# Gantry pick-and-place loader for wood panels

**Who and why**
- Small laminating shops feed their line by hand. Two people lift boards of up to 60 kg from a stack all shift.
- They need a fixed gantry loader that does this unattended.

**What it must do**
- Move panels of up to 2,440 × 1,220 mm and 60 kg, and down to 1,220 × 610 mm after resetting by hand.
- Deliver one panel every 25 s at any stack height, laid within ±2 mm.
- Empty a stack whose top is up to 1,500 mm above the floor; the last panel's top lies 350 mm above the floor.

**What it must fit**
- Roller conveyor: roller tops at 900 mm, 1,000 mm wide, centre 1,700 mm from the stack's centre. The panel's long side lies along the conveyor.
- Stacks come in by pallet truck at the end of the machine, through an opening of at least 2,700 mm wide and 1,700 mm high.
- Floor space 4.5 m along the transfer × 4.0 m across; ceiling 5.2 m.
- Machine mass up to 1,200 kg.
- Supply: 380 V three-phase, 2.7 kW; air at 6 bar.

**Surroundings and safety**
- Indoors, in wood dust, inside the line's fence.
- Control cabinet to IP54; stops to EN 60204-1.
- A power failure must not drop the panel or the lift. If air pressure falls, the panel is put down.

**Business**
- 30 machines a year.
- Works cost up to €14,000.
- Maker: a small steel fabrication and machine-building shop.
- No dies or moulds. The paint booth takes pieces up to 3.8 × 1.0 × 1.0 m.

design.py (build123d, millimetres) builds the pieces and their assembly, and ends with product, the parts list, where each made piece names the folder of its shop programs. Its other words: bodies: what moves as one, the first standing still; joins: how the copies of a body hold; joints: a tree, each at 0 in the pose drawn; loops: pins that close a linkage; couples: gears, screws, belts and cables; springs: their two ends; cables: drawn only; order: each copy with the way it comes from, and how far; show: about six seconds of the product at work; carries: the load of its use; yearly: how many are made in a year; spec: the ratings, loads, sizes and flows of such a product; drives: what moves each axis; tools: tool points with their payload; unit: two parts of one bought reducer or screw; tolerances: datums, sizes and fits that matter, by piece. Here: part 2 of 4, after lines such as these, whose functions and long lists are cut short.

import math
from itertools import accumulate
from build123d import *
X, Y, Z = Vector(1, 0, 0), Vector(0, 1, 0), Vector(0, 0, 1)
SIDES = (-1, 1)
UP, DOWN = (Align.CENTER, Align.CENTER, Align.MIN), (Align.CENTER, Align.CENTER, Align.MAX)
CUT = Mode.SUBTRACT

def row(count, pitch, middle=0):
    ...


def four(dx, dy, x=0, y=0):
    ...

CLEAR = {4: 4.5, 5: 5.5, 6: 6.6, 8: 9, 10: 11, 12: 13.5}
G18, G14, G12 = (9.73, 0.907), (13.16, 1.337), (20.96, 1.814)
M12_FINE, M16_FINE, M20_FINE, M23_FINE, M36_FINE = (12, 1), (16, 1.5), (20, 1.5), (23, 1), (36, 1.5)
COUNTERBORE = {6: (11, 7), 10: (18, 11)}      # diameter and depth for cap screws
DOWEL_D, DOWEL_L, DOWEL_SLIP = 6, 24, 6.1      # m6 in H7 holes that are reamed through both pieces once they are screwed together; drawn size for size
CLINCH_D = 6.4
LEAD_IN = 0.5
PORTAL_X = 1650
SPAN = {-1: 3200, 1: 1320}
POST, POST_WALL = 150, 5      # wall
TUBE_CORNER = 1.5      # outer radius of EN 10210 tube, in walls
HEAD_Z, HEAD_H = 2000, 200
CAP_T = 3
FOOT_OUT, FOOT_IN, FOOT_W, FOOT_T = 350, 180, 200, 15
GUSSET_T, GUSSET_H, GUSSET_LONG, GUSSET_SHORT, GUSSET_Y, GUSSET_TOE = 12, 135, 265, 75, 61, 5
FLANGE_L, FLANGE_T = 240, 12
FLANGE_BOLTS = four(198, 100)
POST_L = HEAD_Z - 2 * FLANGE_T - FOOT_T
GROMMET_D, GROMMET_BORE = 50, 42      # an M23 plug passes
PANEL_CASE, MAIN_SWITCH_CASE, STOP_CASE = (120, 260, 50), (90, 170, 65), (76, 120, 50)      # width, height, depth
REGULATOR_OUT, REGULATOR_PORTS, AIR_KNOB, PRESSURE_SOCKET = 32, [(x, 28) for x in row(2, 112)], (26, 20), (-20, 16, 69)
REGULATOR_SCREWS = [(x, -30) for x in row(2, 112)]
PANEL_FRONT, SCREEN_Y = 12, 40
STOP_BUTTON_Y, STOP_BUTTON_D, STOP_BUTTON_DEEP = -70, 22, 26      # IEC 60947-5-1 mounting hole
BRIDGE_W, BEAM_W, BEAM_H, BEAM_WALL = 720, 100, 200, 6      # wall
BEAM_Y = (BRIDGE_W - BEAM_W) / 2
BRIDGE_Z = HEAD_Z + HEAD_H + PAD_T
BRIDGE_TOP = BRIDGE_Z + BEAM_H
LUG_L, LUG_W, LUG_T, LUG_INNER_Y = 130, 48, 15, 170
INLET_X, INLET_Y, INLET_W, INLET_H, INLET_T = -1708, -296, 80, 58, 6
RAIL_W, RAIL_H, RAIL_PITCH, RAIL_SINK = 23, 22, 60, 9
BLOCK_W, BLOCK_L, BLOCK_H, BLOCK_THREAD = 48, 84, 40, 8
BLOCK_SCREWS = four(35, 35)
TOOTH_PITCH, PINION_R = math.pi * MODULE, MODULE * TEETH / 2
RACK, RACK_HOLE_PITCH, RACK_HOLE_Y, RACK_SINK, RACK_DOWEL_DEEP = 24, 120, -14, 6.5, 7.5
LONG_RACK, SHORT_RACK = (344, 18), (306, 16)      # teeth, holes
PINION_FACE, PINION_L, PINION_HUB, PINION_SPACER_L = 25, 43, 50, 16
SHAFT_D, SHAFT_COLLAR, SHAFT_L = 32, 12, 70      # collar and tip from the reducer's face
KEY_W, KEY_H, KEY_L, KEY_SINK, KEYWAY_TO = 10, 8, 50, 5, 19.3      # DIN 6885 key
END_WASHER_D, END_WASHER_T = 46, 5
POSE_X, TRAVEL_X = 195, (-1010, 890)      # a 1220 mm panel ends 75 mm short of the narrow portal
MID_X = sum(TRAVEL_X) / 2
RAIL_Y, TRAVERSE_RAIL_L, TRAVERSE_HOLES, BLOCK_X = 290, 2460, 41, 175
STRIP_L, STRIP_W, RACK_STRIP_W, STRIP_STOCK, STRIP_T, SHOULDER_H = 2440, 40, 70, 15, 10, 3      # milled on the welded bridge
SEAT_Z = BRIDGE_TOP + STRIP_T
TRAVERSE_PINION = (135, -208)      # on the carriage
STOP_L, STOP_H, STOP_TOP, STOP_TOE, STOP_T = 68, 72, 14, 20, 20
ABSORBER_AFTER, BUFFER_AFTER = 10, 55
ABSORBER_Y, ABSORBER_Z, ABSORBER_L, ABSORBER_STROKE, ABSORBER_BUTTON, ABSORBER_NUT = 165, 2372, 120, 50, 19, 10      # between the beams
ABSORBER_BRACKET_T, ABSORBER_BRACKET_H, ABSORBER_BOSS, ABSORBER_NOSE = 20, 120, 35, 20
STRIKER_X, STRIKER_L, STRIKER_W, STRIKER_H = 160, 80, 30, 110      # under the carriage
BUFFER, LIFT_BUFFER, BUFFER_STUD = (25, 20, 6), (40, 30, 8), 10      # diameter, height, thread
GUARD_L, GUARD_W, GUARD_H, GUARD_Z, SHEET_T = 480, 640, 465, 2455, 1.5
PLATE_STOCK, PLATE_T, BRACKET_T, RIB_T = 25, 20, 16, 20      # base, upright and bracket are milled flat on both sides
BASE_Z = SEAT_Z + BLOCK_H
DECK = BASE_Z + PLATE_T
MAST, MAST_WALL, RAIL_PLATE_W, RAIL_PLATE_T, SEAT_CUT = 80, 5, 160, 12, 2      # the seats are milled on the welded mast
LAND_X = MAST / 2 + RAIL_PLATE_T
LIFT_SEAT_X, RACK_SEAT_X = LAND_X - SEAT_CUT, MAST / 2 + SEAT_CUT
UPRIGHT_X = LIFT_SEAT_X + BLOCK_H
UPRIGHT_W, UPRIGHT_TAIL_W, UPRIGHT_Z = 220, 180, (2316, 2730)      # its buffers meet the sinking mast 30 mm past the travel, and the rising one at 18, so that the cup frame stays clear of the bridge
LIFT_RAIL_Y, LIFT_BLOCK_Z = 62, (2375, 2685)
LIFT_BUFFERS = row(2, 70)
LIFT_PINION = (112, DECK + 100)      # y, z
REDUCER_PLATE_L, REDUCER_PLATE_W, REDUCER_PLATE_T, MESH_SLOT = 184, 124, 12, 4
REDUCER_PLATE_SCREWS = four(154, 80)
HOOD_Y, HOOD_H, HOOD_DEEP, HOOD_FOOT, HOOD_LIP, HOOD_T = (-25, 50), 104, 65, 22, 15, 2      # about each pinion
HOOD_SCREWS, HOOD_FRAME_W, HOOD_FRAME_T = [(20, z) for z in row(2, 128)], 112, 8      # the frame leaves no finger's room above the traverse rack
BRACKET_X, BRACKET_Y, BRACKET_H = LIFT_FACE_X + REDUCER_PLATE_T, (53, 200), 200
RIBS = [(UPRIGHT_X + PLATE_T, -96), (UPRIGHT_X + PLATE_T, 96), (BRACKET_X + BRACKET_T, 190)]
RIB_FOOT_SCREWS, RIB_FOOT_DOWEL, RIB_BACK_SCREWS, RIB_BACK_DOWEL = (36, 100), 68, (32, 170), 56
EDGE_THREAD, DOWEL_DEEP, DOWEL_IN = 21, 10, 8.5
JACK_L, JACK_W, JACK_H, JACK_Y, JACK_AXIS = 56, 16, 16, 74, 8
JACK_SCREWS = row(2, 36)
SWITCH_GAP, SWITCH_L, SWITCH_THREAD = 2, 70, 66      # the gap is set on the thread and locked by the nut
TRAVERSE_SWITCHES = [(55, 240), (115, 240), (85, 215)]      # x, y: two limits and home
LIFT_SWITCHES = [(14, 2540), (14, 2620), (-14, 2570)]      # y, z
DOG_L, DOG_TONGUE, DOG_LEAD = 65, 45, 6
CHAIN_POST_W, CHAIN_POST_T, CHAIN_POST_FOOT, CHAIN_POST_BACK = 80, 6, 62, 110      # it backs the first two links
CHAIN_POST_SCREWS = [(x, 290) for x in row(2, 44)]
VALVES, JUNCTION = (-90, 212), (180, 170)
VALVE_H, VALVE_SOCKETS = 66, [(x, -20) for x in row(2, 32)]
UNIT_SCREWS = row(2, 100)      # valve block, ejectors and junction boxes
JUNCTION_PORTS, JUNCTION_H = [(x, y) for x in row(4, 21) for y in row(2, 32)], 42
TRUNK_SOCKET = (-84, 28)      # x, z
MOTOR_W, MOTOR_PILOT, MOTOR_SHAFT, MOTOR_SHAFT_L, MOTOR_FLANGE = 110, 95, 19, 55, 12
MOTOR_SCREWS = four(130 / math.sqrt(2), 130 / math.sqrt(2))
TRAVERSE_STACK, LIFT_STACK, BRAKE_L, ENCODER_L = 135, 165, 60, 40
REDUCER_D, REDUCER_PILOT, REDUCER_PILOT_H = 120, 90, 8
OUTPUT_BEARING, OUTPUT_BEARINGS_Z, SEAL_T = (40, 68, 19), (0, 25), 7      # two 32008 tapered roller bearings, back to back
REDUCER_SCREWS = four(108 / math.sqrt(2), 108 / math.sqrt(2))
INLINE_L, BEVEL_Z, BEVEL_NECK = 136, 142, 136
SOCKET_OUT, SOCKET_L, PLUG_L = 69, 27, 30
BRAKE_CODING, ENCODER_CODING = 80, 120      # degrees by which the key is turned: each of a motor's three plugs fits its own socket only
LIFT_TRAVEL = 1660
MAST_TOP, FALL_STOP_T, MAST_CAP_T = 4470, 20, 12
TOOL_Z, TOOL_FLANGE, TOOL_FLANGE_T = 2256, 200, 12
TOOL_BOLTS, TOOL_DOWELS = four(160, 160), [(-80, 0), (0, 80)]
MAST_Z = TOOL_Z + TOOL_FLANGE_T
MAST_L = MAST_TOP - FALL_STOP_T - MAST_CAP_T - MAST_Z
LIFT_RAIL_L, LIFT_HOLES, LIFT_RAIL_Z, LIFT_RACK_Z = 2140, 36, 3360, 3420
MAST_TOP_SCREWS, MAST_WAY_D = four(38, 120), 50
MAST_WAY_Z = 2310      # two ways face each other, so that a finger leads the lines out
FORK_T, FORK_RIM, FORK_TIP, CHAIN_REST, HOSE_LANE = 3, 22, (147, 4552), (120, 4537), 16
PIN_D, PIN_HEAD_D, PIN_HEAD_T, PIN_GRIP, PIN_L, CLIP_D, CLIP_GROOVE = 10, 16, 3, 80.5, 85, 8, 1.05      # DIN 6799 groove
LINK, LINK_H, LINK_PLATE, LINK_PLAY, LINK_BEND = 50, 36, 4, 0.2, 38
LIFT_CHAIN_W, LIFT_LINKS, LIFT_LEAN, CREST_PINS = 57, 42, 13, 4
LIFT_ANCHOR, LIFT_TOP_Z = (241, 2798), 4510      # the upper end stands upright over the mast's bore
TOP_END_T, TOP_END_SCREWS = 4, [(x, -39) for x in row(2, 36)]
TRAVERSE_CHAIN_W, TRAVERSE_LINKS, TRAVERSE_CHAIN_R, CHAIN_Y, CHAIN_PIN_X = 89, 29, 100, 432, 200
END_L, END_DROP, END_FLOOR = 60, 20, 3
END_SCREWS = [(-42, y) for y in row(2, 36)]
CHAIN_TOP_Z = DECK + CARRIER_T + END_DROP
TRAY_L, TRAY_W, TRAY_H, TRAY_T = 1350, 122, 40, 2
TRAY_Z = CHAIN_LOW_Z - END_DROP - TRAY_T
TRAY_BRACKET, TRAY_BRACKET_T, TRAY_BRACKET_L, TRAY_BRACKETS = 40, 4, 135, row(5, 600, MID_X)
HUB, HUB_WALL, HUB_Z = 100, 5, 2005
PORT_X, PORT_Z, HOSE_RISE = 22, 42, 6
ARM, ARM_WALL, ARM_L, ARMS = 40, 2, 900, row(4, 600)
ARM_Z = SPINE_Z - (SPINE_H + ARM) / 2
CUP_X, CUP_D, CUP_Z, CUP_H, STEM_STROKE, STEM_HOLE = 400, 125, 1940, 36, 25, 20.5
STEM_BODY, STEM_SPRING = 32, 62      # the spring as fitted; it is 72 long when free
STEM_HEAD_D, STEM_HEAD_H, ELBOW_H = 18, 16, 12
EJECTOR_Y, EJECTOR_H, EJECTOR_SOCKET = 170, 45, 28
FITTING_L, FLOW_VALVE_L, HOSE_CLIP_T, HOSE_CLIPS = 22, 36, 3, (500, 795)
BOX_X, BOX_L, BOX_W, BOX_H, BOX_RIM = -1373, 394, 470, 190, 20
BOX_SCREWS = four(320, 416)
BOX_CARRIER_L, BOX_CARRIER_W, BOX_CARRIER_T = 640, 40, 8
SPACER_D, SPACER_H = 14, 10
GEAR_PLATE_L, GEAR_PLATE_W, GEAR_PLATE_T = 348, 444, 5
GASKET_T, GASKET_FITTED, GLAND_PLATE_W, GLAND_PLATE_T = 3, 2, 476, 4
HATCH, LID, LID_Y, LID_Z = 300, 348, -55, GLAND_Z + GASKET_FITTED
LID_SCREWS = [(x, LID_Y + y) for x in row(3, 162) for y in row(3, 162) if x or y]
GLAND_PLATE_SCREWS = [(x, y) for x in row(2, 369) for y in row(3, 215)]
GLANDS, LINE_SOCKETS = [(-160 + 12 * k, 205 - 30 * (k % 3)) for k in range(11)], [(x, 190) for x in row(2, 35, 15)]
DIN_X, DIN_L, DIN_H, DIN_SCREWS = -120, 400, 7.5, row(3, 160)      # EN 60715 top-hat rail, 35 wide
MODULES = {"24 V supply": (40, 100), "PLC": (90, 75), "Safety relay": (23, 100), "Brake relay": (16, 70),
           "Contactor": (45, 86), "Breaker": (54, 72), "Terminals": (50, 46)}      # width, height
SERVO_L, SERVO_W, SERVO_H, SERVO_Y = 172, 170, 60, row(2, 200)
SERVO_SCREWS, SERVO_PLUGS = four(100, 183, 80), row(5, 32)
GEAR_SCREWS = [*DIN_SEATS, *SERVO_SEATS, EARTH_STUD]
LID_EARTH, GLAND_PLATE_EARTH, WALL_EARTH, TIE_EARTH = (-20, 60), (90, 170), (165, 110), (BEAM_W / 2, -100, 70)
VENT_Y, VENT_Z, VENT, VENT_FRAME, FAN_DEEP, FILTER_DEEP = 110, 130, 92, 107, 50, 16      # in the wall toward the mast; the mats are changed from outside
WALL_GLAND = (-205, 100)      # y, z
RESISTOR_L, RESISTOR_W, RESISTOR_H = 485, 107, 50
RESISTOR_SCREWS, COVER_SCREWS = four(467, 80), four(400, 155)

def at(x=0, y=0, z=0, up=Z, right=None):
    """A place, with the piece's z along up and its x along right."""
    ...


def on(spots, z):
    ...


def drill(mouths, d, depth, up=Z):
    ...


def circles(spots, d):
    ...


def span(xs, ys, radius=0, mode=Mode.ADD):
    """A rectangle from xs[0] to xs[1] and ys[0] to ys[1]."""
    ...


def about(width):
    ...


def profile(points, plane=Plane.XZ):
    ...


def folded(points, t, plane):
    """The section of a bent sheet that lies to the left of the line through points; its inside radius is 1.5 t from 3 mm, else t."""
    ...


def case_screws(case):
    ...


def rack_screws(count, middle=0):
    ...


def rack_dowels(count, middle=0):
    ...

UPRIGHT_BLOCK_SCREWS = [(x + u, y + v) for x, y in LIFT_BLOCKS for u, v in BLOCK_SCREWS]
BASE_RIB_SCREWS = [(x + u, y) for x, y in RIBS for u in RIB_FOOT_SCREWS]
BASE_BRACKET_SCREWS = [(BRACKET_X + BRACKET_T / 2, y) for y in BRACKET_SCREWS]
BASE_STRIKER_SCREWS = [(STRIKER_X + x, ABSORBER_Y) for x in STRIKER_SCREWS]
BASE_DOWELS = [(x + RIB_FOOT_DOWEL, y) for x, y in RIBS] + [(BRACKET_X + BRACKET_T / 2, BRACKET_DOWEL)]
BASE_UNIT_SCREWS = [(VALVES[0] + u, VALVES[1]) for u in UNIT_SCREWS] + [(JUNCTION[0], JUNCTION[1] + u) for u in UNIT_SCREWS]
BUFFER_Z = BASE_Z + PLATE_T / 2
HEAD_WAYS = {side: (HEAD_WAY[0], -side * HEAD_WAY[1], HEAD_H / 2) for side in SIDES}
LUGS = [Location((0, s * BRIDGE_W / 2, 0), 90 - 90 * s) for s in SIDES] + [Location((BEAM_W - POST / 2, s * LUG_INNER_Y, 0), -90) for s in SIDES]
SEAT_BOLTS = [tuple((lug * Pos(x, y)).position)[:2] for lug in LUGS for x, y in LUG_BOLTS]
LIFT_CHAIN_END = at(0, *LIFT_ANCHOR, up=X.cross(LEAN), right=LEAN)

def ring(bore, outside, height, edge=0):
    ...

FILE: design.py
def make_control_box():
    x = BOX_L / 2
    with BuildPart() as box:
        extrude(folded([(BOX_RIM - x, BOX_H), (-x, BOX_H), (-x, 0), (x, 0), (x, BOX_H), (x - BOX_RIM, BOX_H)], SHEET_T, Plane.XZ), BOX_W / 2 - SHEET_T, both=True)
        drill(on(BOX_SCREWS, SHEET_T), CLEAR[6], SHEET_T)
        drill([(-x, *WALL_EARTH)], CLEAR[5], SHEET_T, -X)
        drill([(x, *WALL_GLAND)], M16_FINE[0] + 0.2, SHEET_T, X)
        drill(on(GLAND_PLATE_SCREWS, BOX_H), CLINCH_D, SHEET_T)
        with BuildSketch(Plane.YZ.offset(x)):
            with Locations(*[(s * VENT_Y, VENT_Z) for s in SIDES]):
                Rectangle(VENT, VENT)
        extrude(amount=-SHEET_T, mode=CUT)
    return box.part


def make_box_end():
    with BuildPart() as end:
        with BuildSketch():
            span(about(BOX_L), (0, BOX_H), 2 * SHEET_T)
        extrude(amount=SHEET_T)
    return end.part


def make_box_gasket():
    with BuildPart() as gasket:
        with BuildSketch():
            RectangleRounded(BOX_L, GLAND_PLATE_W, 3)
            RectangleRounded(BOX_L - 2 * BOX_RIM, GLAND_PLATE_W - 2 * BOX_RIM, 3, mode=CUT)
            circles(GLAND_PLATE_SCREWS, CLEAR[5])
        extrude(amount=GASKET_T / 2, both=True)
    return gasket.part


def make_lid_gasket():
    with BuildPart() as gasket:
        with BuildSketch():
            with Locations((0, LID_Y)):
                RectangleRounded(LID, LID, 3)
                RectangleRounded(HATCH, HATCH, 8, mode=CUT)
            circles(LID_SCREWS, CLEAR[5])
        extrude(amount=GASKET_T / 2, both=True)
    return gasket.part


def make_box_lid():
    with BuildPart() as lid:
        with BuildSketch():
            with Locations((0, LID_Y)):
                RectangleRounded(LID, LID, 3)
            circles([*LID_SCREWS, LID_EARTH], CLEAR[5])
        extrude(amount=SHEET_T)
    return lid.part


def make_gland_plate():
    """The top of the box, with the hatch that the lid shuts."""
    with BuildPart() as plate:
        with BuildSketch():
            RectangleRounded(BOX_L, GLAND_PLATE_W, 3)
            with Locations((0, LID_Y)):
                RectangleRounded(HATCH, HATCH, 8, mode=CUT)
            circles(GLAND_PLATE_SCREWS, CLEAR[5])
            circles(GLANDS + LINE_SOCKETS, M16_FINE[0])
            circles([*LID_SCREWS, GLAND_PLATE_EARTH], 5)
        extrude(amount=GLAND_PLATE_T)
    return plate.part


def make_gear_plate():
    with BuildPart() as plate:
        with BuildSketch():
            RectangleRounded(GEAR_PLATE_L, GEAR_PLATE_W, 5)
            circles(BOX_SCREWS, CLEAR[6])
            circles(GEAR_SCREWS, 5)
        extrude(amount=GEAR_PLATE_T)
    return plate.part


def make_spacer():
    return ring(CLEAR[6], SPACER_D, SPACER_H, LEAD_IN)


# ---------------------------------------------------------------- Standard parts
HEXAGON = {4: 7, 5: 8, 6: 10, 8: 13, 12: 18, 16: 24, 20: 30, 36: 46}


def hexagon(flats, z=0):
    with BuildSketch(Plane.XY.offset(z)) as section:
        RegularPolygon(flats / 2, 6, major_radius=False)
    return section.sketch


def shank(m, length):
    revolve(profile([(0, 0), (0, -length), (m / 2 - 0.6, -length), (m / 2, 0.6 - length), (m / 2, 0)]))


def make_cap_screw(m, length):
    head, key = {4: (7, 3), 5: (8.5, 4), 6: (10, 5), 8: (13, 6), 10: (16, 8), 12: (18, 10)}[m]
    with BuildPart() as screw:
        Cylinder(head / 2, m, align=UP)
        chamfer(edges().group_by(Axis.Z)[-1], m / 10)
        extrude(hexagon(key, m), -0.55 * m, mode=CUT)
        shank(m, length)
    return screw.part


def make_button_screw(length):
    with BuildPart() as screw:
        with BuildSketch(Plane.XZ):
            with BuildLine():
                Polyline((1.9, 2.75), (0, 2.75), (0, 0), (4.75, 0), (4.75, 0.4))
                RadiusArc((4.75, 0.4), (1.9, 2.75), -5)
            make_face()
        revolve()
        extrude(hexagon(3, 2.75), -1.6, mode=CUT)
        shank(5, length)
    return screw.part


def make_bolt(m, length):
    with BuildPart() as bolt:
        extrude(hexagon(HEXAGON[m]), {8: 5.3, 12: 7.5}[m])
        shank(m, length)
    return bolt.part


def make_nut(m, height):
    with BuildPart() as nut:
        extrude(hexagon(HEXAGON[m]), height)
        drill([(0, 0, height)], m, height)
    return nut.part


def make_lock_nut(m, height, overall):
    with BuildPart() as nut:
        extrude(hexagon(HEXAGON[m]), height)
        Cylinder(0.46 * HEXAGON[m], overall, align=UP)
        drill([(0, 0, overall)], m, overall)
    return nut.part


def turned(*points):
    with BuildPart() as part:
        revolve(profile(points))
    return part.part


def steps(start, *lengths, bore=0):
    """The half section of a stepped round: from start, each (diameter, end)."""
    points, z = [(bore / 2, start)], start
    for d, end in lengths:
        points += [(d / 2, z), (d / 2, end)]
        z = end
    return [*points, (bore / 2, z)]


def make_clinch_nut():
    return turned(*steps(-0.9, (CLINCH_D, 0), (8.7, 2), bore=5))


def make_dowel():
    with BuildPart() as pin:
        Cylinder(DOWEL_D / 2, DOWEL_L, align=UP)
        chamfer(edges().filter_by(GeomType.CIRCLE), 0.6)
    return pin.part


def make_clip():
    with BuildPart() as clip:
        with BuildSketch():
            Circle(8)
            Circle(CLIP_D / 2, mode=CUT)
            span((0, 9), about(6.5), mode=CUT)
        extrude(amount=1)
    return clip.part


def key_outline():
    with BuildSketch(Plane.YZ.offset(SHAFT_D / 2 - KEY_SINK)) as outline:
        with Locations((0, -(SHAFT_COLLAR + SHAFT_L) / 2)):
            SlotOverall(KEY_L, KEY_W, rotation=90)
    return outline.sketch


def make_key():
    with BuildPart() as key:
        extrude(key_outline(), KEY_H)
    return key.part


# ---------------------------------------------------------------- Bought units
def rail_section(play=0):
    half = [(RAIL_W / 2, 0), (RAIL_W / 2, 6), (8, 9.5), (8, 12.5), (RAIL_W / 2, 16), (RAIL_W / 2, 19.5), (9, RAIL_H + play)]
    return profile([(y + play, z) for y, z in half] + [(-y - play, z) for y, z in half[::-1]], Plane.YZ)


def make_rail(length, holes):
    mouths = [(x, 0, RAIL_H) for x in row(holes, RAIL_PITCH)]
    with BuildPart() as rail:
        extrude(rail_section(), length / 2, both=True)
        drill(mouths, 7, RAIL_H)
        drill(mouths, COUNTERBORE[6][0], RAIL_SINK)
    return rail.part


def make_block():
    with BuildPart() as block:
        with Locations((0, 0, 5.5)):
            Box(58, BLOCK_W, BLOCK_H - 5.5, align=UP)
            Box(BLOCK_L, BLOCK_W - 1, BLOCK_H - 6.5, align=UP)      # end caps with wipers
        with Locations(at(BLOCK_L / 2, 0, 32, X)):
            Cylinder(3.5, 12, align=UP)      # grease nipple
        extrude(rail_section(0.03), BLOCK_L, both=True, mode=CUT)
        drill(on(BLOCK_SCREWS, BLOCK_H), 6, BLOCK_THREAD)
    return block.part


def socket(x, z, coding=0):
    """A threaded, keyed M23 socket that opens toward -x."""
    r = M23_FINE[0] / 2
    with Locations(at(x, 0, z, X)):
        Cylinder(r, SOCKET_L, align=UP)
        Cylinder(r - 2, 8, align=UP, mode=CUT)
        with PolarLocations(r - 2, 1, coding):
            Box(2, 2, 8, align=UP)


def motor_section(z):
    with BuildSketch(Plane.XY.offset(z)) as section:
        Rectangle(MOTOR_W, MOTOR_W)
        with Locations(*four(MOTOR_W, MOTOR_W)):
            RectangleRounded(35, 35, 8, mode=CUT)
        with Locations(*[(x, s * MOTOR_W / 2) for x in row(5, 12) for s in SIDES]):
            Rectangle(5, 4, mode=CUT)      # cooling grooves
    return section.sketch


def make_motor(stack):
    """Case and stator."""
    with BuildPart() as motor:
        with BuildSketch():
            RectangleRounded(MOTOR_W, MOTOR_W, 8)
            circles(MOTOR_SCREWS, CLEAR[8])
        extrude(amount=MOTOR_FLANGE)
        Cylinder(MOTOR_PILOT / 2 - 0.02, 5, align=DOWN)
        chamfer(edges().group_by(Axis.Z)[0], LEAD_IN)
        extrude(motor_section(MOTOR_FLANGE), stack - MOTOR_FLANGE)
        socket(-SOCKET_OUT, stack - 25)
        revolve(profile(steps(-5, (20.2, 2), (47, 16), (92, 34), (57, stack - 36), (82, stack - 18), (47, stack - 4), (22, stack))), mode=CUT)
    return motor.part


def make_rotor(stack):
    """Shaft with its magnets, brake disc and encoder disc."""
    disc = [(20, stack + 40), (78, stack + 48)]
    end = stack + BRAKE_L
    with BuildPart() as rotor:
        revolve(profile(steps(-MOTOR_SHAFT_L, (MOTOR_SHAFT, -5), (20, 16), (26, 34), (56, stack - 36), (26, stack - 18), *disc, (20, end), (9, end + 16), (44, end + 18))))
        chamfer(edges().group_by(Axis.Z)[0], LEAD_IN)
    return rotor.part


def make_brake():
    with BuildPart() as brake:
        extrude(motor_section(0), BRAKE_L)
        socket(-SOCKET_OUT, BRAKE_L / 2 - 8, BRAKE_CODING)
        revolve(profile(steps(0, (30, 39.8), (82, 48.2), (22, BRAKE_L))), mode=CUT)
    return brake.part


def make_encoder():
    with BuildPart() as encoder:
        Cylinder(45, ENCODER_L, align=UP)
        fillet(edges().group_by(Axis.Z)[-1], 5)
        socket(-SOCKET_OUT, ENCODER_L / 2 - 2, ENCODER_CODING)
        revolve(profile(steps(0, (70, 10), (12, 15.5), (46, 18.5), (12, 22), (70, ENCODER_L - 3))), mode=CUT)
    return encoder.part


def make_bearing(bore, outside, width):
    """A rolling bearing inside a motor or reducer."""
    a, b = (2 * bore + outside) / 6, (bore + 3 * outside) / 8
    face = [(bore / 2, 0), (a, 0), (a, 1), (b, 1), (b, 0), (outside / 2, 0)]
    return turned(*face, *[(r, width - z) for r, z in face[::-1]])


INLINE_MOTOR, BEVEL_MOTOR = Pos(0, 0, INLINE_L), at(0, -BEVEL_NECK, BEVEL_Z, -Y, -X)


def make_reducer(bevel=False):
    """Case with its ring gear: the output face is z = 0."""
    motor = BEVEL_MOTOR if bevel else INLINE_MOTOR
    (_, seat, width), (front, rear) = OUTPUT_BEARING, OUTPUT_BEARINGS_Z
    with BuildPart() as case:
        revolve(profile(steps(-REDUCER_PILOT_H, (REDUCER_PILOT - 0.04, 0), (REDUCER_D, 38), (REDUCER_D - 3, 40), (REDUCER_D, 85))))
        chamfer(edges().group_by(Axis.Z)[0], LEAD_IN)
        if bevel:
            with BuildSketch(Plane.XY.offset(BEVEL_Z)):
                RectangleRounded(REDUCER_D + 1, REDUCER_D + 1, 12)
            extrude(amount=REDUCER_D / 2, both=True)
        with BuildSketch(Plane(motor)):
            RectangleRounded(REDUCER_D + 1, REDUCER_D + 1, 10)
        extrude(amount=-30)
        with Locations(motor):
            Cylinder(50, 80, align=DOWN)
            Cylinder(MOTOR_PILOT / 2, 6, align=DOWN, mode=CUT)
            Cylinder(28, 60, align=DOWN, mode=CUT)
            Cylinder(10.03, 100, align=DOWN, mode=CUT)
            drill(on(MOTOR_SCREWS, 0), 8, 18)
        revolve(profile(steps(-REDUCER_PILOT_H, (seat, front + width), (seat - 6, rear), (seat, rear + width), (96, 70))), mode=CUT)
        if bevel:
            revolve(profile(steps(70, (20.06, 118), (92, BEVEL_Z + 40))), mode=CUT)
        drill(on(REDUCER_SCREWS, 0), 8, 16, -Z)
    return case.part


def make_output_shaft():
    """Shaft and planet carrier."""
    with BuildPart() as shaft:
        revolve(profile(steps(-SHAFT_L, (SHAFT_D - 0.02, -SHAFT_COLLAR), (OUTPUT_BEARING[0], OUTPUT_BEARINGS_Z[1] + OUTPUT_BEARING[2]), (48, 47), (90, 68))))
        chamfer(edges().group_by(Axis.Z)[0], 1)
        drill([(0, 0, 68)], 16, 22)
        drill([(0, 0, -SHAFT_L)], 12, 28, -Z)
        extrude(key_outline(), KEY_H, mode=CUT)
    return shaft.part


def make_input_shaft(bevel=False):
    """Slit clamp hub for the motor's shaft, with the sun wheel or the bevel pinion; the motor's face is z = 0."""
    gear = [(0, 21 - BEVEL_NECK), (6.5, 21 - BEVEL_NECK), (11.5, 36 - BEVEL_NECK), (10, 38 - BEVEL_NECK)] if bevel else [(0, -89), (7.5, -89), (7.5, -67), (10, -67)]
    with BuildPart() as shaft:
        revolve(profile([*gear, (10, -59.9), (21, -59.9), (21, -12), (0, -12)]))
        drill([(0, 0, -12)], MOTOR_SHAFT, MOTOR_SHAFT_L - 11)
        with Locations((15, 0, -12)):
            Box(14, 1.5, 22, align=DOWN, mode=CUT)
    return shaft.part


def make_bevel_wheel():
    """Bevel wheel on the shaft of the sun wheel."""
    return turned((0, 47), (7.5, 47), (7.5, 69), (10, 69), (10, 118.1), (36, 118.1), (36, BEVEL_Z - 12), (21, BEVEL_Z - 7), (0, BEVEL_Z - 7))


def make_motor_plug():
    with BuildPart() as plug:
        revolve(profile(steps(-10, (27, 6), (22, 22), (15, PLUG_L))))
        drill([(0, 0, -10)], M23_FINE[0], 10, -Z)
    return plug.part


def make_sensor_plug():
    return turned(*steps(-8, (M12_FINE[0], 0), (15, 12), (11, 22), (7, PLUG_L)))


def make_buffer(d, height, m):
    with BuildPart() as buffer:
        Cylinder(d / 2, height, align=UP)
        fillet(edges().group_by(Axis.Z)[-1], 3)
        shank(m, BUFFER_STUD)
    return buffer.part


def make_absorber():
    """Threaded body; the rod leaves it at z = 0."""
    with BuildPart() as body:
        Cylinder(M36_FINE[0] / 2, ABSORBER_L, align=DOWN)
        chamfer(edges().filter_by(GeomType.CIRCLE), 1)
        drill([(0, 0, 0)], 10.06, ABSORBER_STROKE + 42)
    return body.part


def make_absorber_rod():
    return turned(*steps(-40, (10, ABSORBER_STROKE), (28, ABSORBER_STROKE + ABSORBER_BUTTON)))


def make_switch():
    """M12 barrel sensor; its face is z = 0."""
    return turned(*steps(0, (M12_FINE[0], SWITCH_THREAD), (10, SWITCH_L)))


def link_planes(inside, outer):
    y = inside / 2 + outer * (LINK_PLATE + LINK_PLAY)
    return Plane.XZ.offset(y), Plane.XZ.offset(-y - LINK_PLATE)


def make_link(inside, outer):
    """An inner link has the pins, an outer link the eyes."""
    width = inside + 2 * LINK_PLATE + outer * 2 * (LINK_PLATE + LINK_PLAY)
    with BuildPart() as link:
        with BuildSketch(*link_planes(inside, outer)):
            with Locations((LINK / 2, 0)):
                SlotCenterToCenter(LINK, LINK_H)
            if outer:
                circles([(0, 0), (LINK, 0)], PIN_D + 0.2)
        extrude(amount=LINK_PLATE)
        with Locations(*[(LINK / 2, 0, s * (LINK_H / 2 - 2.75)) for s in SIDES]):
            Box(20, width, 5.5)
        if not outer:
            with Locations(*[at(x, s * width / 2, 0, s * Y) for x in (0, LINK) for s in SIDES]):
                Cylinder(PIN_D / 2, LINK_PLATE, align=UP)
    return link.part


def make_chain_end(inside):
    with BuildPart() as end:
        with BuildSketch(*link_planes(inside, True)):
            span((-END_L, 0), about(LINK_H))
            Circle(LINK_H / 2)
            circles([(0, 0)], PIN_D + 0.2)
        extrude(amount=LINK_PLATE)
        with BuildSketch(Plane.XY.offset(-END_DROP)):
            span((-END_L, -24), about(inside + 4 * LINK_PLATE + 2 * LINK_PLAY))
            circles(END_SCREWS, CLEAR[5])
        extrude(amount=END_FLOOR)
        with Locations(*[(3 - END_L, y, -END_DROP) for y in row(inside // 10, 10)]):
            Box(6, 6, 14, align=UP)
    return end.part


def make_chain_top_end():
    """A flange that stands round the cable bush, with the plates and pins of an inner link; the chain bends toward -x."""
    high, width = LIFT_TOP_Z - MAST_TOP - FORK_T, LIFT_CHAIN_W + 2 * LINK_PLATE
    with BuildPart() as end:
        with BuildSketch():
            Rectangle(96, width)
            Rectangle(LIFT_CHAIN_W, LIFT_CHAIN_W, mode=CUT)
            circles([(-y, x) for x, y in TOP_END_SCREWS], CLEAR[5])
        extrude(amount=TOP_END_T)
        with BuildSketch(*link_planes(LIFT_CHAIN_W, False)):
            span(about(LINK_H), (0, high))
            with Locations((0, high)):
                Circle(LINK_H / 2)
        extrude(amount=LINK_PLATE)
        with Locations(*[at(0, s * width / 2, high, s * Y) for s in SIDES]):
            Cylinder(PIN_D / 2, LINK_PLATE, align=UP)
    return end.part


def make_grommet():
    return turned(*steps(-POST_WALL - 1.5, (GROMMET_D + 1.6, -POST_WALL), (GROMMET_D, 0), (GROMMET_D + 6, 2), bore=GROMMET_BORE))


def make_cable_bush():
    """It grips the two hoses and the cable that hang in the mast."""
    with BuildPart() as bush:
        revolve(profile(steps(-12, (MAST_WAY_D - 0.6, 0), (MAST_WAY_D - 2, FORK_T), (MAST_WAY_D + 6, FORK_T + 2))))
        drill([(s * HOSE_LANE, 0, FORK_T + 2) for s in SIDES], 12, 20)
        drill([(0, 0, FORK_T + 2)], 8, 20)
    return bush.part


def make_gland():
    with BuildPart() as gland:
        extrude(hexagon(19), 3.5)
        revolve(profile([(0, -8), (8, -8), (8, 3.5), (7.6, 3.5), (7.6, 5.5), (10.6, 5.5), (10.6, 19), (7.6, 25), (0, 25)]))
        drill([(0, 0, 25)], 10, 33)
    return gland.part


def make_line_socket():
    with BuildPart() as inlet:
        extrude(hexagon(19), 4)
        revolve(profile(steps(-10, (M16_FINE[0], 0), (15, 16))))
        drill([(0, 0, 16)], M12_FINE[0], 10)
    return inlet.part


def make_fitting(length):
    return turned(*steps(-HUB_WALL, (G14[0], 0), (18, length - 15), (15, length - 3), (11, length - 1.5), (15, length), bore=8))


def make_elbow():
    with BuildPart() as elbow:
        revolve(profile(steps(-6, (G18[0], 0), (12, ELBOW_H + 7))))
        with Locations(at(0, 0, ELBOW_H, X)):
            Cylinder(6.5, FITTING_L, align=UP)
        drill([(0, 0, ELBOW_H)], 6, ELBOW_H + 6)
        drill([(FITTING_L, 0, ELBOW_H)], 8, FITTING_L, X)
    return elbow.part


def make_hose_clip():
    with BuildPart() as clip:
        with BuildSketch(Plane.XZ):
            span(about(2 * PORT_X + 8), (0, HOSE_CLIP_T))
            with Locations(*[(s * PORT_X, HOSE_RISE) for s in SIDES]):
                Circle(5.5)
                Circle(4, mode=CUT)
        extrude(amount=6, both=True)
        drill([(0, 0, HOSE_CLIP_T)], CLEAR[5], HOSE_CLIP_T)
    return clip.part


def make_air_inlet():
    with BuildPart() as inlet:
        extrude(hexagon(24), 8)
        revolve(profile(steps(-INLET_T - 8, (G12[0], 0), (20, 28))))
        drill([(0, 0, 28)], 12, 50)
    return inlet.part


def make_mains_socket():
    with BuildPart() as inlet:
        extrude(hexagon(25), 6)
        revolve(profile(steps(-INLET_T - 10, (M20_FINE[0], 0), (22, 20), (16, 28))))
        drill([(0, 0, -INLET_T - 10)], 16, 9, -Z)
    return inlet.part


def make_regulator():
    """Shut-off valve, filter regulator and pressure switch on one bracket: z stands out from the post, y is up."""
    x, top, z = PRESSURE_SOCKET
    with BuildPart() as unit:
        with BuildSketch():
            span(about(130), (-42, 20), 5)
            circles(REGULATOR_SCREWS, CLEAR[6])
        extrude(amount=3)
        Box(92, 2 * AIR_KNOB[1], 2 * REGULATOR_OUT - 4, align=UP)
        with Locations((x, 0, 0)):
            Box(2 * top, 2 * top, z + 9, align=UP)      # pressure switch with its display
        drill([PRESSURE_SOCKET], M12_FINE[0], 10, Y)
        revolve(profile(steps(-96, (10, -86), (44, -18), (46, 40), (36, 70)), Plane((x, 0, REGULATOR_OUT))), Axis((x, 0, REGULATOR_OUT), Y))
        with Locations(at(0, 0, REGULATOR_OUT, X)):
            Cylinder(8, 2 * REGULATOR_PORTS[1][0])
        with Locations(*[at(*port, REGULATOR_OUT, Y) for port in REGULATOR_PORTS]):
            Cylinder(9.5, 38, align=DOWN)      # push-in elbows
    return unit.part


def make_knob(d):
    """The turning handle of a main switch or shut-off valve, with the eye for a padlock."""
    with BuildPart() as knob:
        Cylinder(d / 2, 8, align=UP)
        with BuildSketch():
            SlotOverall(d - 2, 10, rotation=90)
        extrude(amount=26)
        drill([(5, 0, 17)], 8, 10, X)
    return knob.part


def unit_body(width, height):
    with BuildSketch() as outline:
        RectangleRounded(UNIT_SCREWS[1] * 2 + 16, width, 4)
        circles([(x, 0) for x in UNIT_SCREWS], CLEAR[5])
    extrude(outline.sketch, height)
    drill([(x, 0, height) for x in UNIT_SCREWS], 10, height - 20)


def make_valve_block():
    with BuildPart() as block:
        unit_body(60, 36)
        with Locations(*[(x, 0) for x, _ in VALVE_SOCKETS]):
            Box(26, 58, VALVE_H, align=UP)
            Cylinder(10, VALVE_H + 20, align=UP)
        drill(on(VALVE_SOCKETS, VALVE_H), M12_FINE[0], 10)
        with Locations(at(0, 30, CHAIN_TOP_Z - DECK, Y)):
            Cylinder(9.5, 20, align=UP)
    return block.part


def make_junction_box():
    with BuildPart() as box:
        socket(*TRUNK_SOCKET)
        unit_body(56, JUNCTION_H)
        drill(on(JUNCTION_PORTS, JUNCTION_H), M12_FINE[0], 10)
    return box.part


def make_ejector():
    with BuildPart() as ejector:
        unit_body(38, EJECTOR_H)
        Cylinder(7.5, EJECTOR_H + 14, align=UP)      # vacuum port
        with Locations(at(0, 19, EJECTOR_H / 2, Y)):
            Cylinder(10, 18, align=UP)      # air port
        with Locations(at(-25, -19, EJECTOR_H / 2, -Y)):
            Cylinder(11, 30, align=UP)      # silencer
        drill([(EJECTOR_SOCKET, 0, EJECTOR_H)], M12_FINE[0], 10)
    return ejector.part


STEM_Z = ARM_Z - ARM / 2
STEM_NECK = ARM + 15


def make_stem_body():
    """The plunger's guide; z = 0 bears under the arm."""
    with BuildPart() as body:
        extrude(hexagon(30), -STEM_BODY)
        Cylinder(M20_FINE[0] / 2, STEM_NECK, align=UP)
        drill([(0, 0, STEM_NECK)], 12.06, STEM_NECK + STEM_BODY)
    return body.part


def make_plunger():
    """A hollow rod with the cup below and the hose on its head."""
    seat, top = CUP_Z + CUP_H - STEM_Z, STEM_NECK + STEM_HEAD_H
    with BuildPart() as plunger:
        revolve(profile(steps(seat - 10, (G14[0], seat), (22, -STEM_BODY - STEM_SPRING), (12, STEM_NECK), (STEM_HEAD_D, top), bore=6)))
        drill([(0, 0, top)], G18[0], 8)
    return plunger.part


def make_cup():
    r = CUP_D / 2
    return turned((r, 0), (r, 2), (r - 14, 13), (r - 16, 22), (16, 24), (14, CUP_H), (G14[0] / 2, CUP_H), (G14[0] / 2, 12), (r - 22, 10), (r - 4, 0))


def make_tube_plug(w, h, wall):
    with BuildPart() as plug:
        with BuildSketch():
            RectangleRounded(w, h, TUBE_CORNER * wall)
        extrude(amount=4)
        with BuildSketch():
            RectangleRounded(w - 2 * wall, h - 2 * wall, wall)
            Rectangle(w - 2 * wall - 4, h - 2 * wall - 4, mode=CUT)
        extrude(amount=-14)
    return plug.part


def make_din_rail():
    half = [(13.5, 0), (13.5, DIN_H - 1), (17.5, DIN_H - 1), (17.5, DIN_H), (12.5, DIN_H), (12.5, 1)]
    with BuildPart() as rail:
        extrude(profile(half + [(-x, z) for x, z in half[::-1]]), DIN_L / 2, both=True)
        drill([(0, y, 1) for y in DIN_SCREWS], CLEAR[5], 1)
    return rail.part


def make_module(name):
    """A module that clips on the DIN rail, with terminals on both shoulders."""
    width, height = MODULES[name]
    half = [(17.5, 0), (17.5, -1), (17, -1), (17.6, -3), (19, -3), (19, 0), (45, 0), (45, height - 18), (24, height - 18), (24, height)]
    with BuildPart() as module:
        extrude(profile(half + [(-x, z) for x, z in half[::-1]]), width / 2, both=True)
        drill([(s * 29, y, height - 18) for s in SIDES for y in row(width // 8, 7.5)], 4, 4)
    return module.part


def make_servo_drive():
    """It lies on its side, with its plugs toward -x: supply, motor, control, safe torque off and encoder."""
    with BuildPart() as drive:
        with BuildSketch():
            span((15, SERVO_L - 25), about(SERVO_W + 26), 3)
            circles(SERVO_SCREWS, CLEAR[5])
        extrude(amount=3)
        with Locations((SERVO_L / 2, 0, 0)):
            Box(SERVO_L, SERVO_W, SERVO_H, align=UP)
        with Locations(*[(x, 0, SERVO_H) for x in row(8, 10, SERVO_L - 45)]):
            Box(6, SERVO_W, 18, align=DOWN, mode=CUT)      # heat sink
        with Locations(*[(-9, y, 22) for y in SERVO_PLUGS]):
            Box(18, 26, 16)
    return drive.part


def make_vent(deep):
    """A louvred grille over a filter mat, which snaps into a square cut-out; the deep one has the fan behind it."""
    with BuildPart() as vent:
        with BuildSketch():
            RectangleRounded(VENT_FRAME, VENT_FRAME, 4)
        extrude(amount=5)
        Box(VENT - 0.4, VENT - 0.4, deep, align=DOWN)
        with Locations((0, 0, -SHEET_T)):
            Box(VENT + 1.2, 20, 3, align=DOWN)      # barbs
        with Locations(*[(0, y, 5) for y in row(8, 11)]):
            Box(VENT - 8, 6, 4, align=DOWN, mode=CUT)
    return vent.part


def make_resistor():
    with BuildPart() as resistor:
        Box(RESISTOR_L, RESISTOR_W, 2, align=UP)
        Box(RESISTOR_L - 36, RESISTOR_W, RESISTOR_H, align=UP)
        drill(on(RESISTOR_SCREWS, 2), CLEAR[6], 2)
    return resistor.part


def make_earth_lug():
    with BuildPart() as lug:
        with BuildSketch():
            Circle(5)
            span((0, 16), about(5))
            circles([(0, 0)], 5.3)
        extrude(amount=1)
    return lug.part


def make_case(case, button=None):
    """A case on a post, with two screw flanges; its cables come in at the back. button: the height of a stop button's hole."""
    width, height, deep = case
    with BuildPart() as box:
        with BuildSketch():
            RectangleRounded(width, height, 6)
            circles(case_screws(case), CLEAR[5])
        extrude(amount=3)
        with BuildSketch():
            RectangleRounded(width, height - 40, 8)
        extrude(amount=deep)
        with Locations((0, 0, 3)):
            Box(width - 8, height - 48, deep - PANEL_FRONT - 3, align=UP, mode=CUT)
        drill([(0, 0, 3)], GROMMET_D + 10, 3)
        if button is not None:
            drill([(0, button, deep)], STOP_BUTTON_D, PANEL_FRONT)
    return box.part


def make_operator_panel():
    with BuildPart() as panel:
        add(make_case(PANEL_CASE, STOP_BUTTON_Y))
        with Locations((0, SCREEN_Y, PANEL_CASE[2])):
            Box(90, 116, 1.5, align=DOWN, mode=CUT)      # touch screen
    return panel.part


def make_stop_button():
    return turned(*steps(-STOP_BUTTON_DEEP, (STOP_BUTTON_D, 0), (30, 10), (20, 18), (40, 25))[:-1], (14, 30), (0, 31))


# ---------------------------------------------------------------- How the chains lie
def chain_pins(bends):
    """Each pin as (along, across, heading), from the fixed end."""
    pins, u, v = [], 0, 0
    for heading in accumulate(bends):
        pins.append((u, v, heading))
        u, v = u + LINK * math.cos(math.radians(heading)), v + LINK * math.sin(math.radians(heading))
    return [*pins, (u, v, heading)]


def chain_bends(links, arc, end, crest=0, whole=180):
    """The angle at each pin of a chain that runs straight, bends evenly over arc links and runs straight again to end.
    The last crest pins, the end's own among them, share what is left of the whole turn."""
    def bends(start, turn):
        return [turn / arc * max(0, min(k + 0.5, start + arc) - max(k - 0.5, start)) + ((whole - turn) / crest if k > links - crest else 0) for k in range(links)]

    def miss(start, turn):
        u, v, _ = chain_pins(bends(start, turn))[-1]
        return complex(u - end[0], v - end[1])

    start, turn = min(((s, t) for s in range(links - int(arc)) for t in range(30, 211, 15)), key=lambda guess: abs(miss(*guess)))
    for _ in range(12):
        off = miss(start, turn)
        a, b = (miss(start + 0.01, turn) - off) / 0.01, (miss(start, turn + 0.01) - off) / 0.01
        start, turn = start - (off / b).imag / (a / b).imag, turn - (off / a).imag / (b / a).imag
    return bends(start, turn)


def traverse_bends(traverse=0):
    return chain_bends(TRAVERSE_LINKS, math.pi * TRAVERSE_CHAIN_R / LINK, (POSE_X + traverse - MID_X, 2 * TRAVERSE_CHAIN_R))


def lift_bends(lift=0):
    """The bow is wide with the mast up, and closes to eight links as it sinks."""
    end = (LIFT_CHAIN_END.inverse() * Pos(0, 0, LIFT_TOP_Z + lift)).position
    return chain_bends(LIFT_LINKS, max(8, 14 + lift / 60), (end.X, end.Z), CREST_PINS, 180 + LIFT_LEAN)

# ---------------------------------------------------------------- Where the copies stand
PLACES, BODIES, JOINS, JOINTS = {}, {"frame": []}, [], []


def place(piece, body, *spots):
    """Notes the places of some copies of a piece, and gives their names."""
    known = PLACES.setdefault(piece, [])
    names = [f"{piece}-{len(known) + k + 1}" for k in range(len(spots))]
    known += spots
    BODIES.setdefault(body, []).extend(names)
    return names


def over(frame, spots, z, up=Z):
    return [frame * at(x, y, z, up) for x, y in spots]


def join(kind, names, others):
    """Joins each of names to the one other, or to the other of the same rank."""
    JOINS.extend([a, b, kind] for a, b in zip(names, others * len(names) if len(others) == 1 else others))


def way(frame, direction=Z):
    return (frame * Pos(direction)).position - frame.position


def numbers(vector):
    return [round(v, 4) for v in vector]


def joint(name, kind, parent, child, frame, axis=Z, **more):
    JOINTS.append({"name": name, "type": kind, "on": parent, "moves": child, "at": numbers(frame.position), "axis": numbers(way(frame, axis)), **more})


def put(names, source=None, travel=60, **more):
    return {"put": names, **({"from": numbers(source), "travel": travel} if source is not None else {}), **more}


def each(names, travel=60, direction=Z):
    """Steps that bring copies in along their own axis; those that come the same way go in together."""
    ways = {}
    for name in names:
        piece, _, number = name.rpartition("-")
        ways.setdefault(tuple(numbers(way(PLACES[piece][int(number) - 1], direction))), []).append(name)
    return [put(together, source, travel) for source, together in ways.items()]


def group(name, steps, source=None, travel=60):
    return [{"group": name, "steps": steps}, put(["@" + name], source, travel)]


CAR = Pos(POSE_X, 0, 0)
joint("traverse", "slide", "frame", "carriage", CAR * Pos(0, 0, SEAT_Z + RAIL_H), X, range=[x - POSE_X for x in TRAVEL_X])
joint("lift", "slide", "carriage", "mast", CAR * Pos(0, 0, DECK), range=[-LIFT_TRAVEL, 0])


def portal(side):
    """Two legs and a head, each MIG welded and painted, bolted at their flanges."""
    frame, order, name = Location((side * PORTAL_X, 0, 0), 90 + 90 * side), [], "wide" if side < 0 else "narrow"
    legs = [frame * Pos(0, y) for y in about(SPAN[side])]
    for k, leg in enumerate(legs):
        foot = place("Foot plate", "frame", leg)
        post = place("Post" if not k else "Panel post" if side < 0 else "Stop post", "frame", leg * Pos(0, 0, FOOT_T))
        gussets = [g for piece, out in (("Long gusset", -1), ("Short gusset", 1))
                   for g in place(piece, "frame", *[leg * at(out * POST / 2, s * GUSSET_Y + out * GUSSET_T / 2, FOOT_T, -out * Y, out * X) for s in SIDES])]
        flange = place("Post flange", "frame", leg * Pos(0, 0, FOOT_T + POST_L))
        join("weld", foot + gussets + flange, post)
        join("weld", gussets, foot)
        order += group(f"{name} leg {k + 1}", [put(foot), put(post, Z), *each(gussets, 300, X), put(flange, Z)], Z, 100)
    head = place("Long head" if side < 0 else "Short head", "frame", frame * Pos(0, 0, HEAD_Z + HEAD_H / 2))
    caps = place("Head cap", "frame", *[frame * at(0, s * ((SPAN[side] + POST) / 2 - CAP_T), HEAD_Z + HEAD_H / 2, s * Y) for s in SIDES])
    flanges = place("Post flange", "frame", *[leg * Pos(0, 0, HEAD_Z - FLANGE_T) for leg in legs])
    pad = place("Seat pad", "frame", frame * Pos(0, 0, HEAD_Z + HEAD_H))
    join("weld", caps + flanges + pad, head)
    grommets = place("Grommet", "frame", frame * Pos(0, 0, HEAD_Z + HEAD_H / 2) * Pos(*HEAD_WAYS[side]), legs[1] * at(z=HEAD_Z, up=-Z))
    join("snap", grommets, head)
    spots = [spot for leg in legs for spot in over(leg, FLANGE_BOLTS, HEAD_Z)]
    bolts = place("Flange bolt", "frame", *spots)
    washers = place("Washer M12", "frame", *[spot * at(z=-2 * FLANGE_T, up=-Z) for spot in spots])
    nuts = place("Nut M12", "frame", *[spot * at(z=-2 * FLANGE_T - 2.5, up=-Z) for spot in spots])
    return [*order, *group(f"{name} head", [put(head), *each(caps), put(flanges, -Z), put(pad, Z), *each(grommets)], Z, 100),
            *each(bolts, 220), *each(washers), *each(nuts)]


def bridge():
    """One weldment; the strips are stitch welded, then milled in one set-up, drilled and tapped."""
    middle = BRIDGE_Z + BEAM_H / 2
    ends = [Location((s * PORTAL_X, 0, BRIDGE_Z), 90 + 90 * s) for s in SIDES]
    tie_spots = [end * Pos((BEAM_W - POST) / 2, 0, BEAM_H / 2) for end in ends]
    front, rear = place("Front beam", "frame", Pos(0, -BEAM_Y, middle)), place("Rear beam", "frame", Pos(0, BEAM_Y, middle))
    ties = place("End tie", "frame", *tie_spots)
    caps = place("Tie cap", "frame", *[tie * at(0, s * (BRIDGE_W / 2 - CAP_T), 0, s * Y) for tie in tie_spots for s in SIDES])
    lugs = place("Bridge lug", "frame", *[end * lug for end in ends for lug in LUGS])
    strips = place("Rack strip", "frame", Pos(MID_X, -RAIL_Y, BRIDGE_TOP)) + place("Rail strip", "frame", Pos(MID_X, RAIL_Y, BRIDGE_TOP))
    faces = [(x + out * (GUARD_L / 2 + BUFFER_AFTER + BUFFER[1]), s * RAIL_Y, out) for x, out in zip(TRAVEL_X, SIDES) for s in SIDES]
    stops = place("End stop", "frame", *[at(x, y + out * STOP_T / 2, BRIDGE_TOP, -out * Y, out * X) for x, y, out in faces])
    dogs = place("Traverse dog", "frame", *[at(x + u + out * DOG_LEAD, y, BRIDGE_TOP + STRIP_T / 2, -out * Z, -out * X) for x, (u, y), out in zip(TRAVEL_X, TRAVERSE_SWITCHES, SIDES)])
    brackets = place("Tray bracket", "frame", *[at(x - TRAY_BRACKET / 2, BRIDGE_W / 2, TRAY_Z, Y) for x in TRAY_BRACKETS])
    trays = place("Chain tray", "frame", *[Pos(x, CHAIN_Y, TRAY_Z) for x in row(2, TRAY_L, MID_X)])
    carriers = place("Box carrier", "frame", *[Pos(BOX_X + x, 0, BRIDGE_Z - BOX_CARRIER_T) for x, _ in BOX_SCREWS[::2]])
    inlet = place("Inlet plate", "frame", INLET)
    holders = place("Absorber bracket", "frame", *[at(*seat.position, X) for seat in ABSORBERS])
    join("weld", ties + carriers + strips[:1] + [lugs[0], lugs[5]], front)
    join("weld", ties + carriers + strips[1:] + [lugs[1], lugs[4]] + brackets + holders, rear)
    join("weld", caps[:2] + lugs[2:4] + inlet, ties[:1])
    join("weld", caps[2:] + lugs[6:], ties[1:])
    join("weld", lugs[:2] + lugs[4:6], caps)
    join("weld", stops, (front + rear) * 2)
    join("weld", dogs, strips[1:])
    join("weld", brackets[:3], trays[:1])
    join("weld", brackets[2:], trays[1:])
    spots = [spot for end in ends for spot in over(end, SEAT_BOLTS, LUG_T)]
    washers, bolts = place("Washer M12", "frame", *spots), place("Seat screw", "frame", *[spot * Pos(0, 0, 2.5) for spot in spots])
    buffers = place("Buffer", "frame", *[at(x, y, BUFFER_Z, -out * X) for x, y, out in faces])
    steps = [put(ties[:1]), put(front + rear, X), put(ties[1:], X), *each(caps), *each(lugs, 60, Y), put(strips, Z), put(stops + dogs + inlet, Z),
             put(brackets, Y), put(holders, -Y), put(trays[:1], Z, 200), put(trays[1:], Z, 200), put(carriers, -Z)]
    return [*group("bridge", steps, Z, 100), *each(washers, 220), *each(bolts, 220), *each(buffers)]


def absorber(n, seat):
    """Locked in its bracket by two nuts; a spring inside returns the rod."""
    nose, name = seat * Pos(0, 0, ABSORBER_BRACKET_T / 2 + ABSORBER_NOSE), f"absorber {n}"
    pair = place("Shock absorber", "frame", nose) + place("Absorber rod", name, nose)
    joint(name, "slide", "frame", name, nose, range=[-ABSORBER_STROKE, 0], holds_by="load")
    return [put(pair, way(seat), 130), *each(place("Absorber nut", "frame", *[seat * at(z=s * ABSORBER_BRACKET_T / 2, up=s * Z) for s in SIDES]), 100)]


def guide(axis, body, block_body, frame, holes, blocks):
    """A rail with its two blocks, which are pushed along to reach the screws under them."""
    rail = place(f"{axis} rail", body, frame)
    runners = place(f"{axis} block", block_body, *[frame * Location((u, 0, 0), 180 * k) for k, u in enumerate(blocks)])
    spots = row(holes, RAIL_PITCH)
    screws = place("Rail screw", body, *[frame * Pos(u, 0, RAIL_H - RAIL_SINK) for u in spots])
    covered = [name for name, u in zip(screws, spots) if any(abs(u - b) < RAIL_PITCH + 5 for b in blocks)]
    return [put(rail + runners, way(frame), 100), put([name for name in screws if name not in covered], way(frame)),
            put(covered, way(frame), aside={name: numbers(way(frame, X) * 150) for name in runners})]


def fit_rack(axis, body, frame, rack):
    bar = place(f"{axis} rack", body, frame)
    screws = place("Rack screw", body, *[frame * Pos(u, RACK_HOLE_Y, RACK - RACK_SINK) for u in rack_screws(rack[1])])
    dowels = place("Dowel", body, *[frame * Pos(u, RACK_HOLE_Y, -RACK_DOWEL_DEEP) for u in rack_dowels(rack[1])])
    join("press", dowels, bar)
    return [*each(bar), *each(screws), *each(dowels)]


def drive(axis, frame, from_rack_middle, stack, bevel):
    """Motor, reducer and pinion on a slotted plate; frame has its z toward the motor and its -y toward the rack."""
    name, motor_frame = axis.lower(), frame * (BEVEL_MOTOR if bevel else INLINE_MOTOR)
    pinion_body, rotor_body = f"{name} pinion", f"{name} rotor"
    meshed = frame * Rot(0, 0, 270 - math.degrees(from_rack_middle / PINION_R))
    joint(pinion_body, "hinge", "carriage", pinion_body, frame * Pos(0, 0, 20))
    joint(rotor_body, "hinge", "carriage", rotor_body, motor_frame * Pos(0, 0, stack / 2))
    output, hub, rotor = place(f"{axis} output shaft", pinion_body, meshed), place(f"{axis} input shaft", rotor_body, motor_frame), place(f"{axis} rotor", rotor_body, motor_frame)
    reducer = (place(f"{axis} reducer", "carriage", frame) + output + hub + place(f"{axis} shaft seal", "carriage", frame * Pos(0, 0, -SEAL_T))
               + place(f"{axis} output bearing", "carriage", *[frame * Pos(0, 0, z) for z in OUTPUT_BEARINGS_Z]))
    motor = (place(f"{axis} motor", "carriage", motor_frame) + rotor + place(f"{axis} encoder", "carriage", motor_frame * Pos(0, 0, stack + BRAKE_L))
             + place(f"{axis} brake", "carriage", motor_frame * Pos(0, 0, stack)) + place(f"{axis} motor bearing", "carriage", *[motor_frame * Pos(0, 0, z) for z in (2, stack - 18)]))
    if bevel:
        joint("lift bevel wheel", "hinge", "carriage", "lift bevel wheel", frame * Pos(0, 0, 100))
        reducer += place("Lift bevel wheel", "lift bevel wheel", frame)
    join("clamp", hub, rotor)
    sockets = {"motor": stack - 25, "brake": stack + BRAKE_L / 2 - 8, "encoder": stack + BRAKE_L + ENCODER_L / 2 - 2}
    PLUGS.update({f"{name} {what}": motor_frame * at(-SOCKET_OUT, 0, z, -X) for what, z in sockets.items()})
    plugs = [plug for what in sockets for plug in place(f"{what.capitalize()} plug", "carriage", PLUGS[f"{name} {what}"])]
    seat = frame * Pos(0, 0, -REDUCER_PLATE_T)
    plate = place("Reducer plate", "carriage", seat)
    end = SHAFT_COLLAR + PINION_L + PINION_SPACER_L
    on_shaft = {"Pinion": end - PINION_SPACER_L, "Pinion spacer": end} if bevel else {"Pinion spacer": end - PINION_L, "Pinion": end}
    steps = [put(reducer), *each(place("Key", pinion_body, meshed), 60, X), *each(plate, 80, -Z), *each(place("Screw M8x25", "carriage", *over(seat, REDUCER_SCREWS, 0, -Z))),
             *[put(place(piece, pinion_body, meshed * Pos(0, 0, -z)), way(frame, -Z), 80) for piece, z in on_shaft.items()],
             *each(place("End washer", pinion_body, frame * at(z=-end, up=-Z))), *each(place("Shaft screw", pinion_body, frame * at(z=-end - END_WASHER_T, up=-Z))),
             put(motor, way(motor_frame), 80), *each(place("Screw M8x25", "carriage", *over(motor_frame, MOTOR_SCREWS, MOTOR_FLANGE)), 300), *each(plugs)]
    jack = seat * Pos(0, JACK_Y)
    jack_steps = [put(place("Jack screw", "carriage", seat * at(0, REDUCER_PLATE_W / 2 + 30, JACK_AXIS, Y))),
                  *each(place("Jack nut", "carriage", jack * at(0, JACK_W / 2, JACK_AXIS, Y)), 40, -Z), *each(place("Jack block", "carriage", jack), 40, -Y)]
    return [*group(f"{name} jack", jack_steps, way(frame)), *each(place("Screw M6x25", "carriage", *over(jack, [(x, 0) for x in JACK_SCREWS], JACK_H))),
            *group(f"{name} drive", steps, way(frame), 400), *each(place("Washer M8", "carriage", *over(frame, REDUCER_PLATE_SCREWS, 0))),
            *each(place("Screw M8x25", "carriage", *over(frame, REDUCER_PLATE_SCREWS, 1.6)))]


def mast():
    """The rack is pinned before the rails go on, since one of them covers the far end of its dowels' holes."""
    tube, plate = place("Mast tube", "mast", CAR * Pos(0, 0, MAST_Z)), place("Rail plate", "mast", CAR * at(MAST / 2, 0, MAST_Z, X))
    flange, top = place("Mast flange", "mast", CAR * Pos(0, 0, TOOL_Z)), place("Mast cap", "mast", CAR * Pos(0, 0, MAST_Z + MAST_L))
    dogs = place("Lift dog", "mast", *[CAR * at(LAND_X + STRIP_T / 2, y, z + travel + out * DOG_LEAD, out * X, -out * Z)
                                       for (y, z), travel, out in zip(LIFT_SWITCHES, (0, LIFT_TRAVEL), SIDES)])
    grommets = place("Grommet", "mast", *[CAR * at(0, s * MAST / 2, MAST_WAY_Z, s * Y) for s in SIDES])
    dowels = place("Dowel", "mast", *over(CAR, TOOL_DOWELS, MAST_Z, -Z))
    join("weld", plate + flange + top, tube)
    join("weld", dogs + flange + top, plate)
    join("snap", grommets, tube)
    join("press", dowels, flange)
    seats = [CAR * at(LIFT_SEAT_X, s * LIFT_RAIL_Y, LIFT_RAIL_Z, X, Z) for s in SIDES]
    guides = [step for seat in seats for step in guide("Lift", "mast", "carriage", seat, LIFT_HOLES, [z - LIFT_RAIL_Z for z in LIFT_BLOCK_Z])]
    return [put(tube), put(plate, X), put(flange, -Z), put(top, Z), put(dogs, X), *each(grommets), *each(dowels),
            *fit_rack("Lift", "mast", CAR * at(RACK_SEAT_X, LIFT_PINION[0] - PINION_R, LIFT_RACK_Z, -X, Z), SHORT_RACK), *guides]


def lift_bracket():
    return [*braced(place("Lift bracket", "carriage", CAR * at(BRACKET_X, 0, DECK, X)), BRACKET_T, RIBS[2:]), *hooded(CAR * at(BRACKET_X + BRACKET_T, *LIFT_PINION, X))]


def hooded(seat):
    return [*each(place("Pinion hood", "carriage", seat)), *each(place("Hood screw", "carriage", *over(seat, HOOD_SCREWS, HOOD_T)))]


def braced(plate, thickness, ribs):
    """A standing plate, screwed and dowelled to its ribs."""
    names = place("Rib", "carriage", *[CAR * at(x, y + RIB_T / 2, DECK, -Y) for x, y in ribs])
    screws = place("Screw M10x35", "carriage", *[CAR * at(x - thickness, y, DECK + z, -X) for x, y in ribs for z in RIB_BACK_SCREWS])
    dowels = place("Dowel", "carriage", *[CAR * at(x + DOWEL_IN, y, DECK + RIB_BACK_DOWEL, -X) for x, y in ribs])
    join("press", dowels, plate)
    return [put(plate), put(names, X), *each(screws), *each(dowels)]


def carriage():
    """Built on the bench round the mast, then hoisted onto its blocks."""
    base = place("Carriage base", "carriage", CAR * Pos(0, 0, BASE_Z))
    dowels = place("Dowel", "carriage", *over(CAR, BASE_DOWELS, DECK + DOWEL_IN, -Z))
    screws = place("Screw M10x35", "carriage", *over(CAR, BASE_RIB_SCREWS, BASE_Z, -Z)) + place("Screw M8x35", "carriage", *over(CAR, BASE_BRACKET_SCREWS, BASE_Z, -Z))
    join("press", dowels, base)
    fork, bush = place("Chain fork", "mast", CAR * Pos(0, 0, MAST_TOP)), place("Cable bush", "mast", CAR * Pos(0, 0, MAST_TOP))
    join("snap", bush, fork)
    upright, hood = CAR * at(UPRIGHT_X, 0, DECK, X), CAR * at(*TRAVERSE_PINION, BASE_Z, -Z, Y)
    nuts = over(CAR, TRAVERSE_SWITCHES, DECK) + over(upright, [(y, z - DECK) for y, z in LIFT_SWITCHES], PLATE_T)
    return [put(base), put(place("Striker", "carriage", CAR * Pos(STRIKER_X, ABSORBER_Y, BASE_Z)), -Z),
            *each(place("Screw M10x25", "carriage", *over(CAR, BASE_STRIKER_SCREWS, DECK - COUNTERBORE[10][1]))),
            *group("upright", braced(place("Upright", "carriage", upright), PLATE_T, RIBS[:2]), Z, 200),
            *each(screws[:4]), *each(dowels[:2]), *group("mast", mast(), -Z, 2200),
            *group("lift bracket", lift_bracket(), Z, 300), *each(screws[4:]), *each(dowels[2:]),
            *each(place("Screw M6x20", "carriage", *over(upright, UPRIGHT_BLOCK_SCREWS, PLATE_T - COUNTERBORE[6][1]))),
            *each(place("Lift buffer", "carriage", *[CAR * at(UPRIGHT_X + PLATE_T / 2, y, z, s * Z) for z, s in zip(UPRIGHT_Z, SIDES) for y in LIFT_BUFFERS]), 12),
            *each(place("Fall stop", "mast", CAR * Pos(0, 0, MAST_TOP - FALL_STOP_T))), *each(fork),
            *each(place("Screw M8x35", "mast", *over(CAR, MAST_TOP_SCREWS, MAST_TOP + FORK_T))), *each(bush),
            *each(place("Proximity switch", "carriage", *SWITCHES), 100), *each(place("Switch nut", "carriage", *nuts)),
            *each(place("Valve block", "carriage", CAR * Pos(*VALVES, DECK)) + place("Chain post", "carriage", CAR * Pos(0, 0, DECK)), 400),
            *each(place("Screw M5x30", "carriage", *over(CAR, BASE_UNIT_SCREWS[:2], DECK + 20)) + place("Screw M6x16", "carriage", *over(CAR, CHAIN_POST_SCREWS, DECK + CHAIN_POST_T)), 250),
            *each(place("Hood frame", "carriage", hood)), *hooded(hood * Pos(0, 0, HOOD_FRAME_T))]
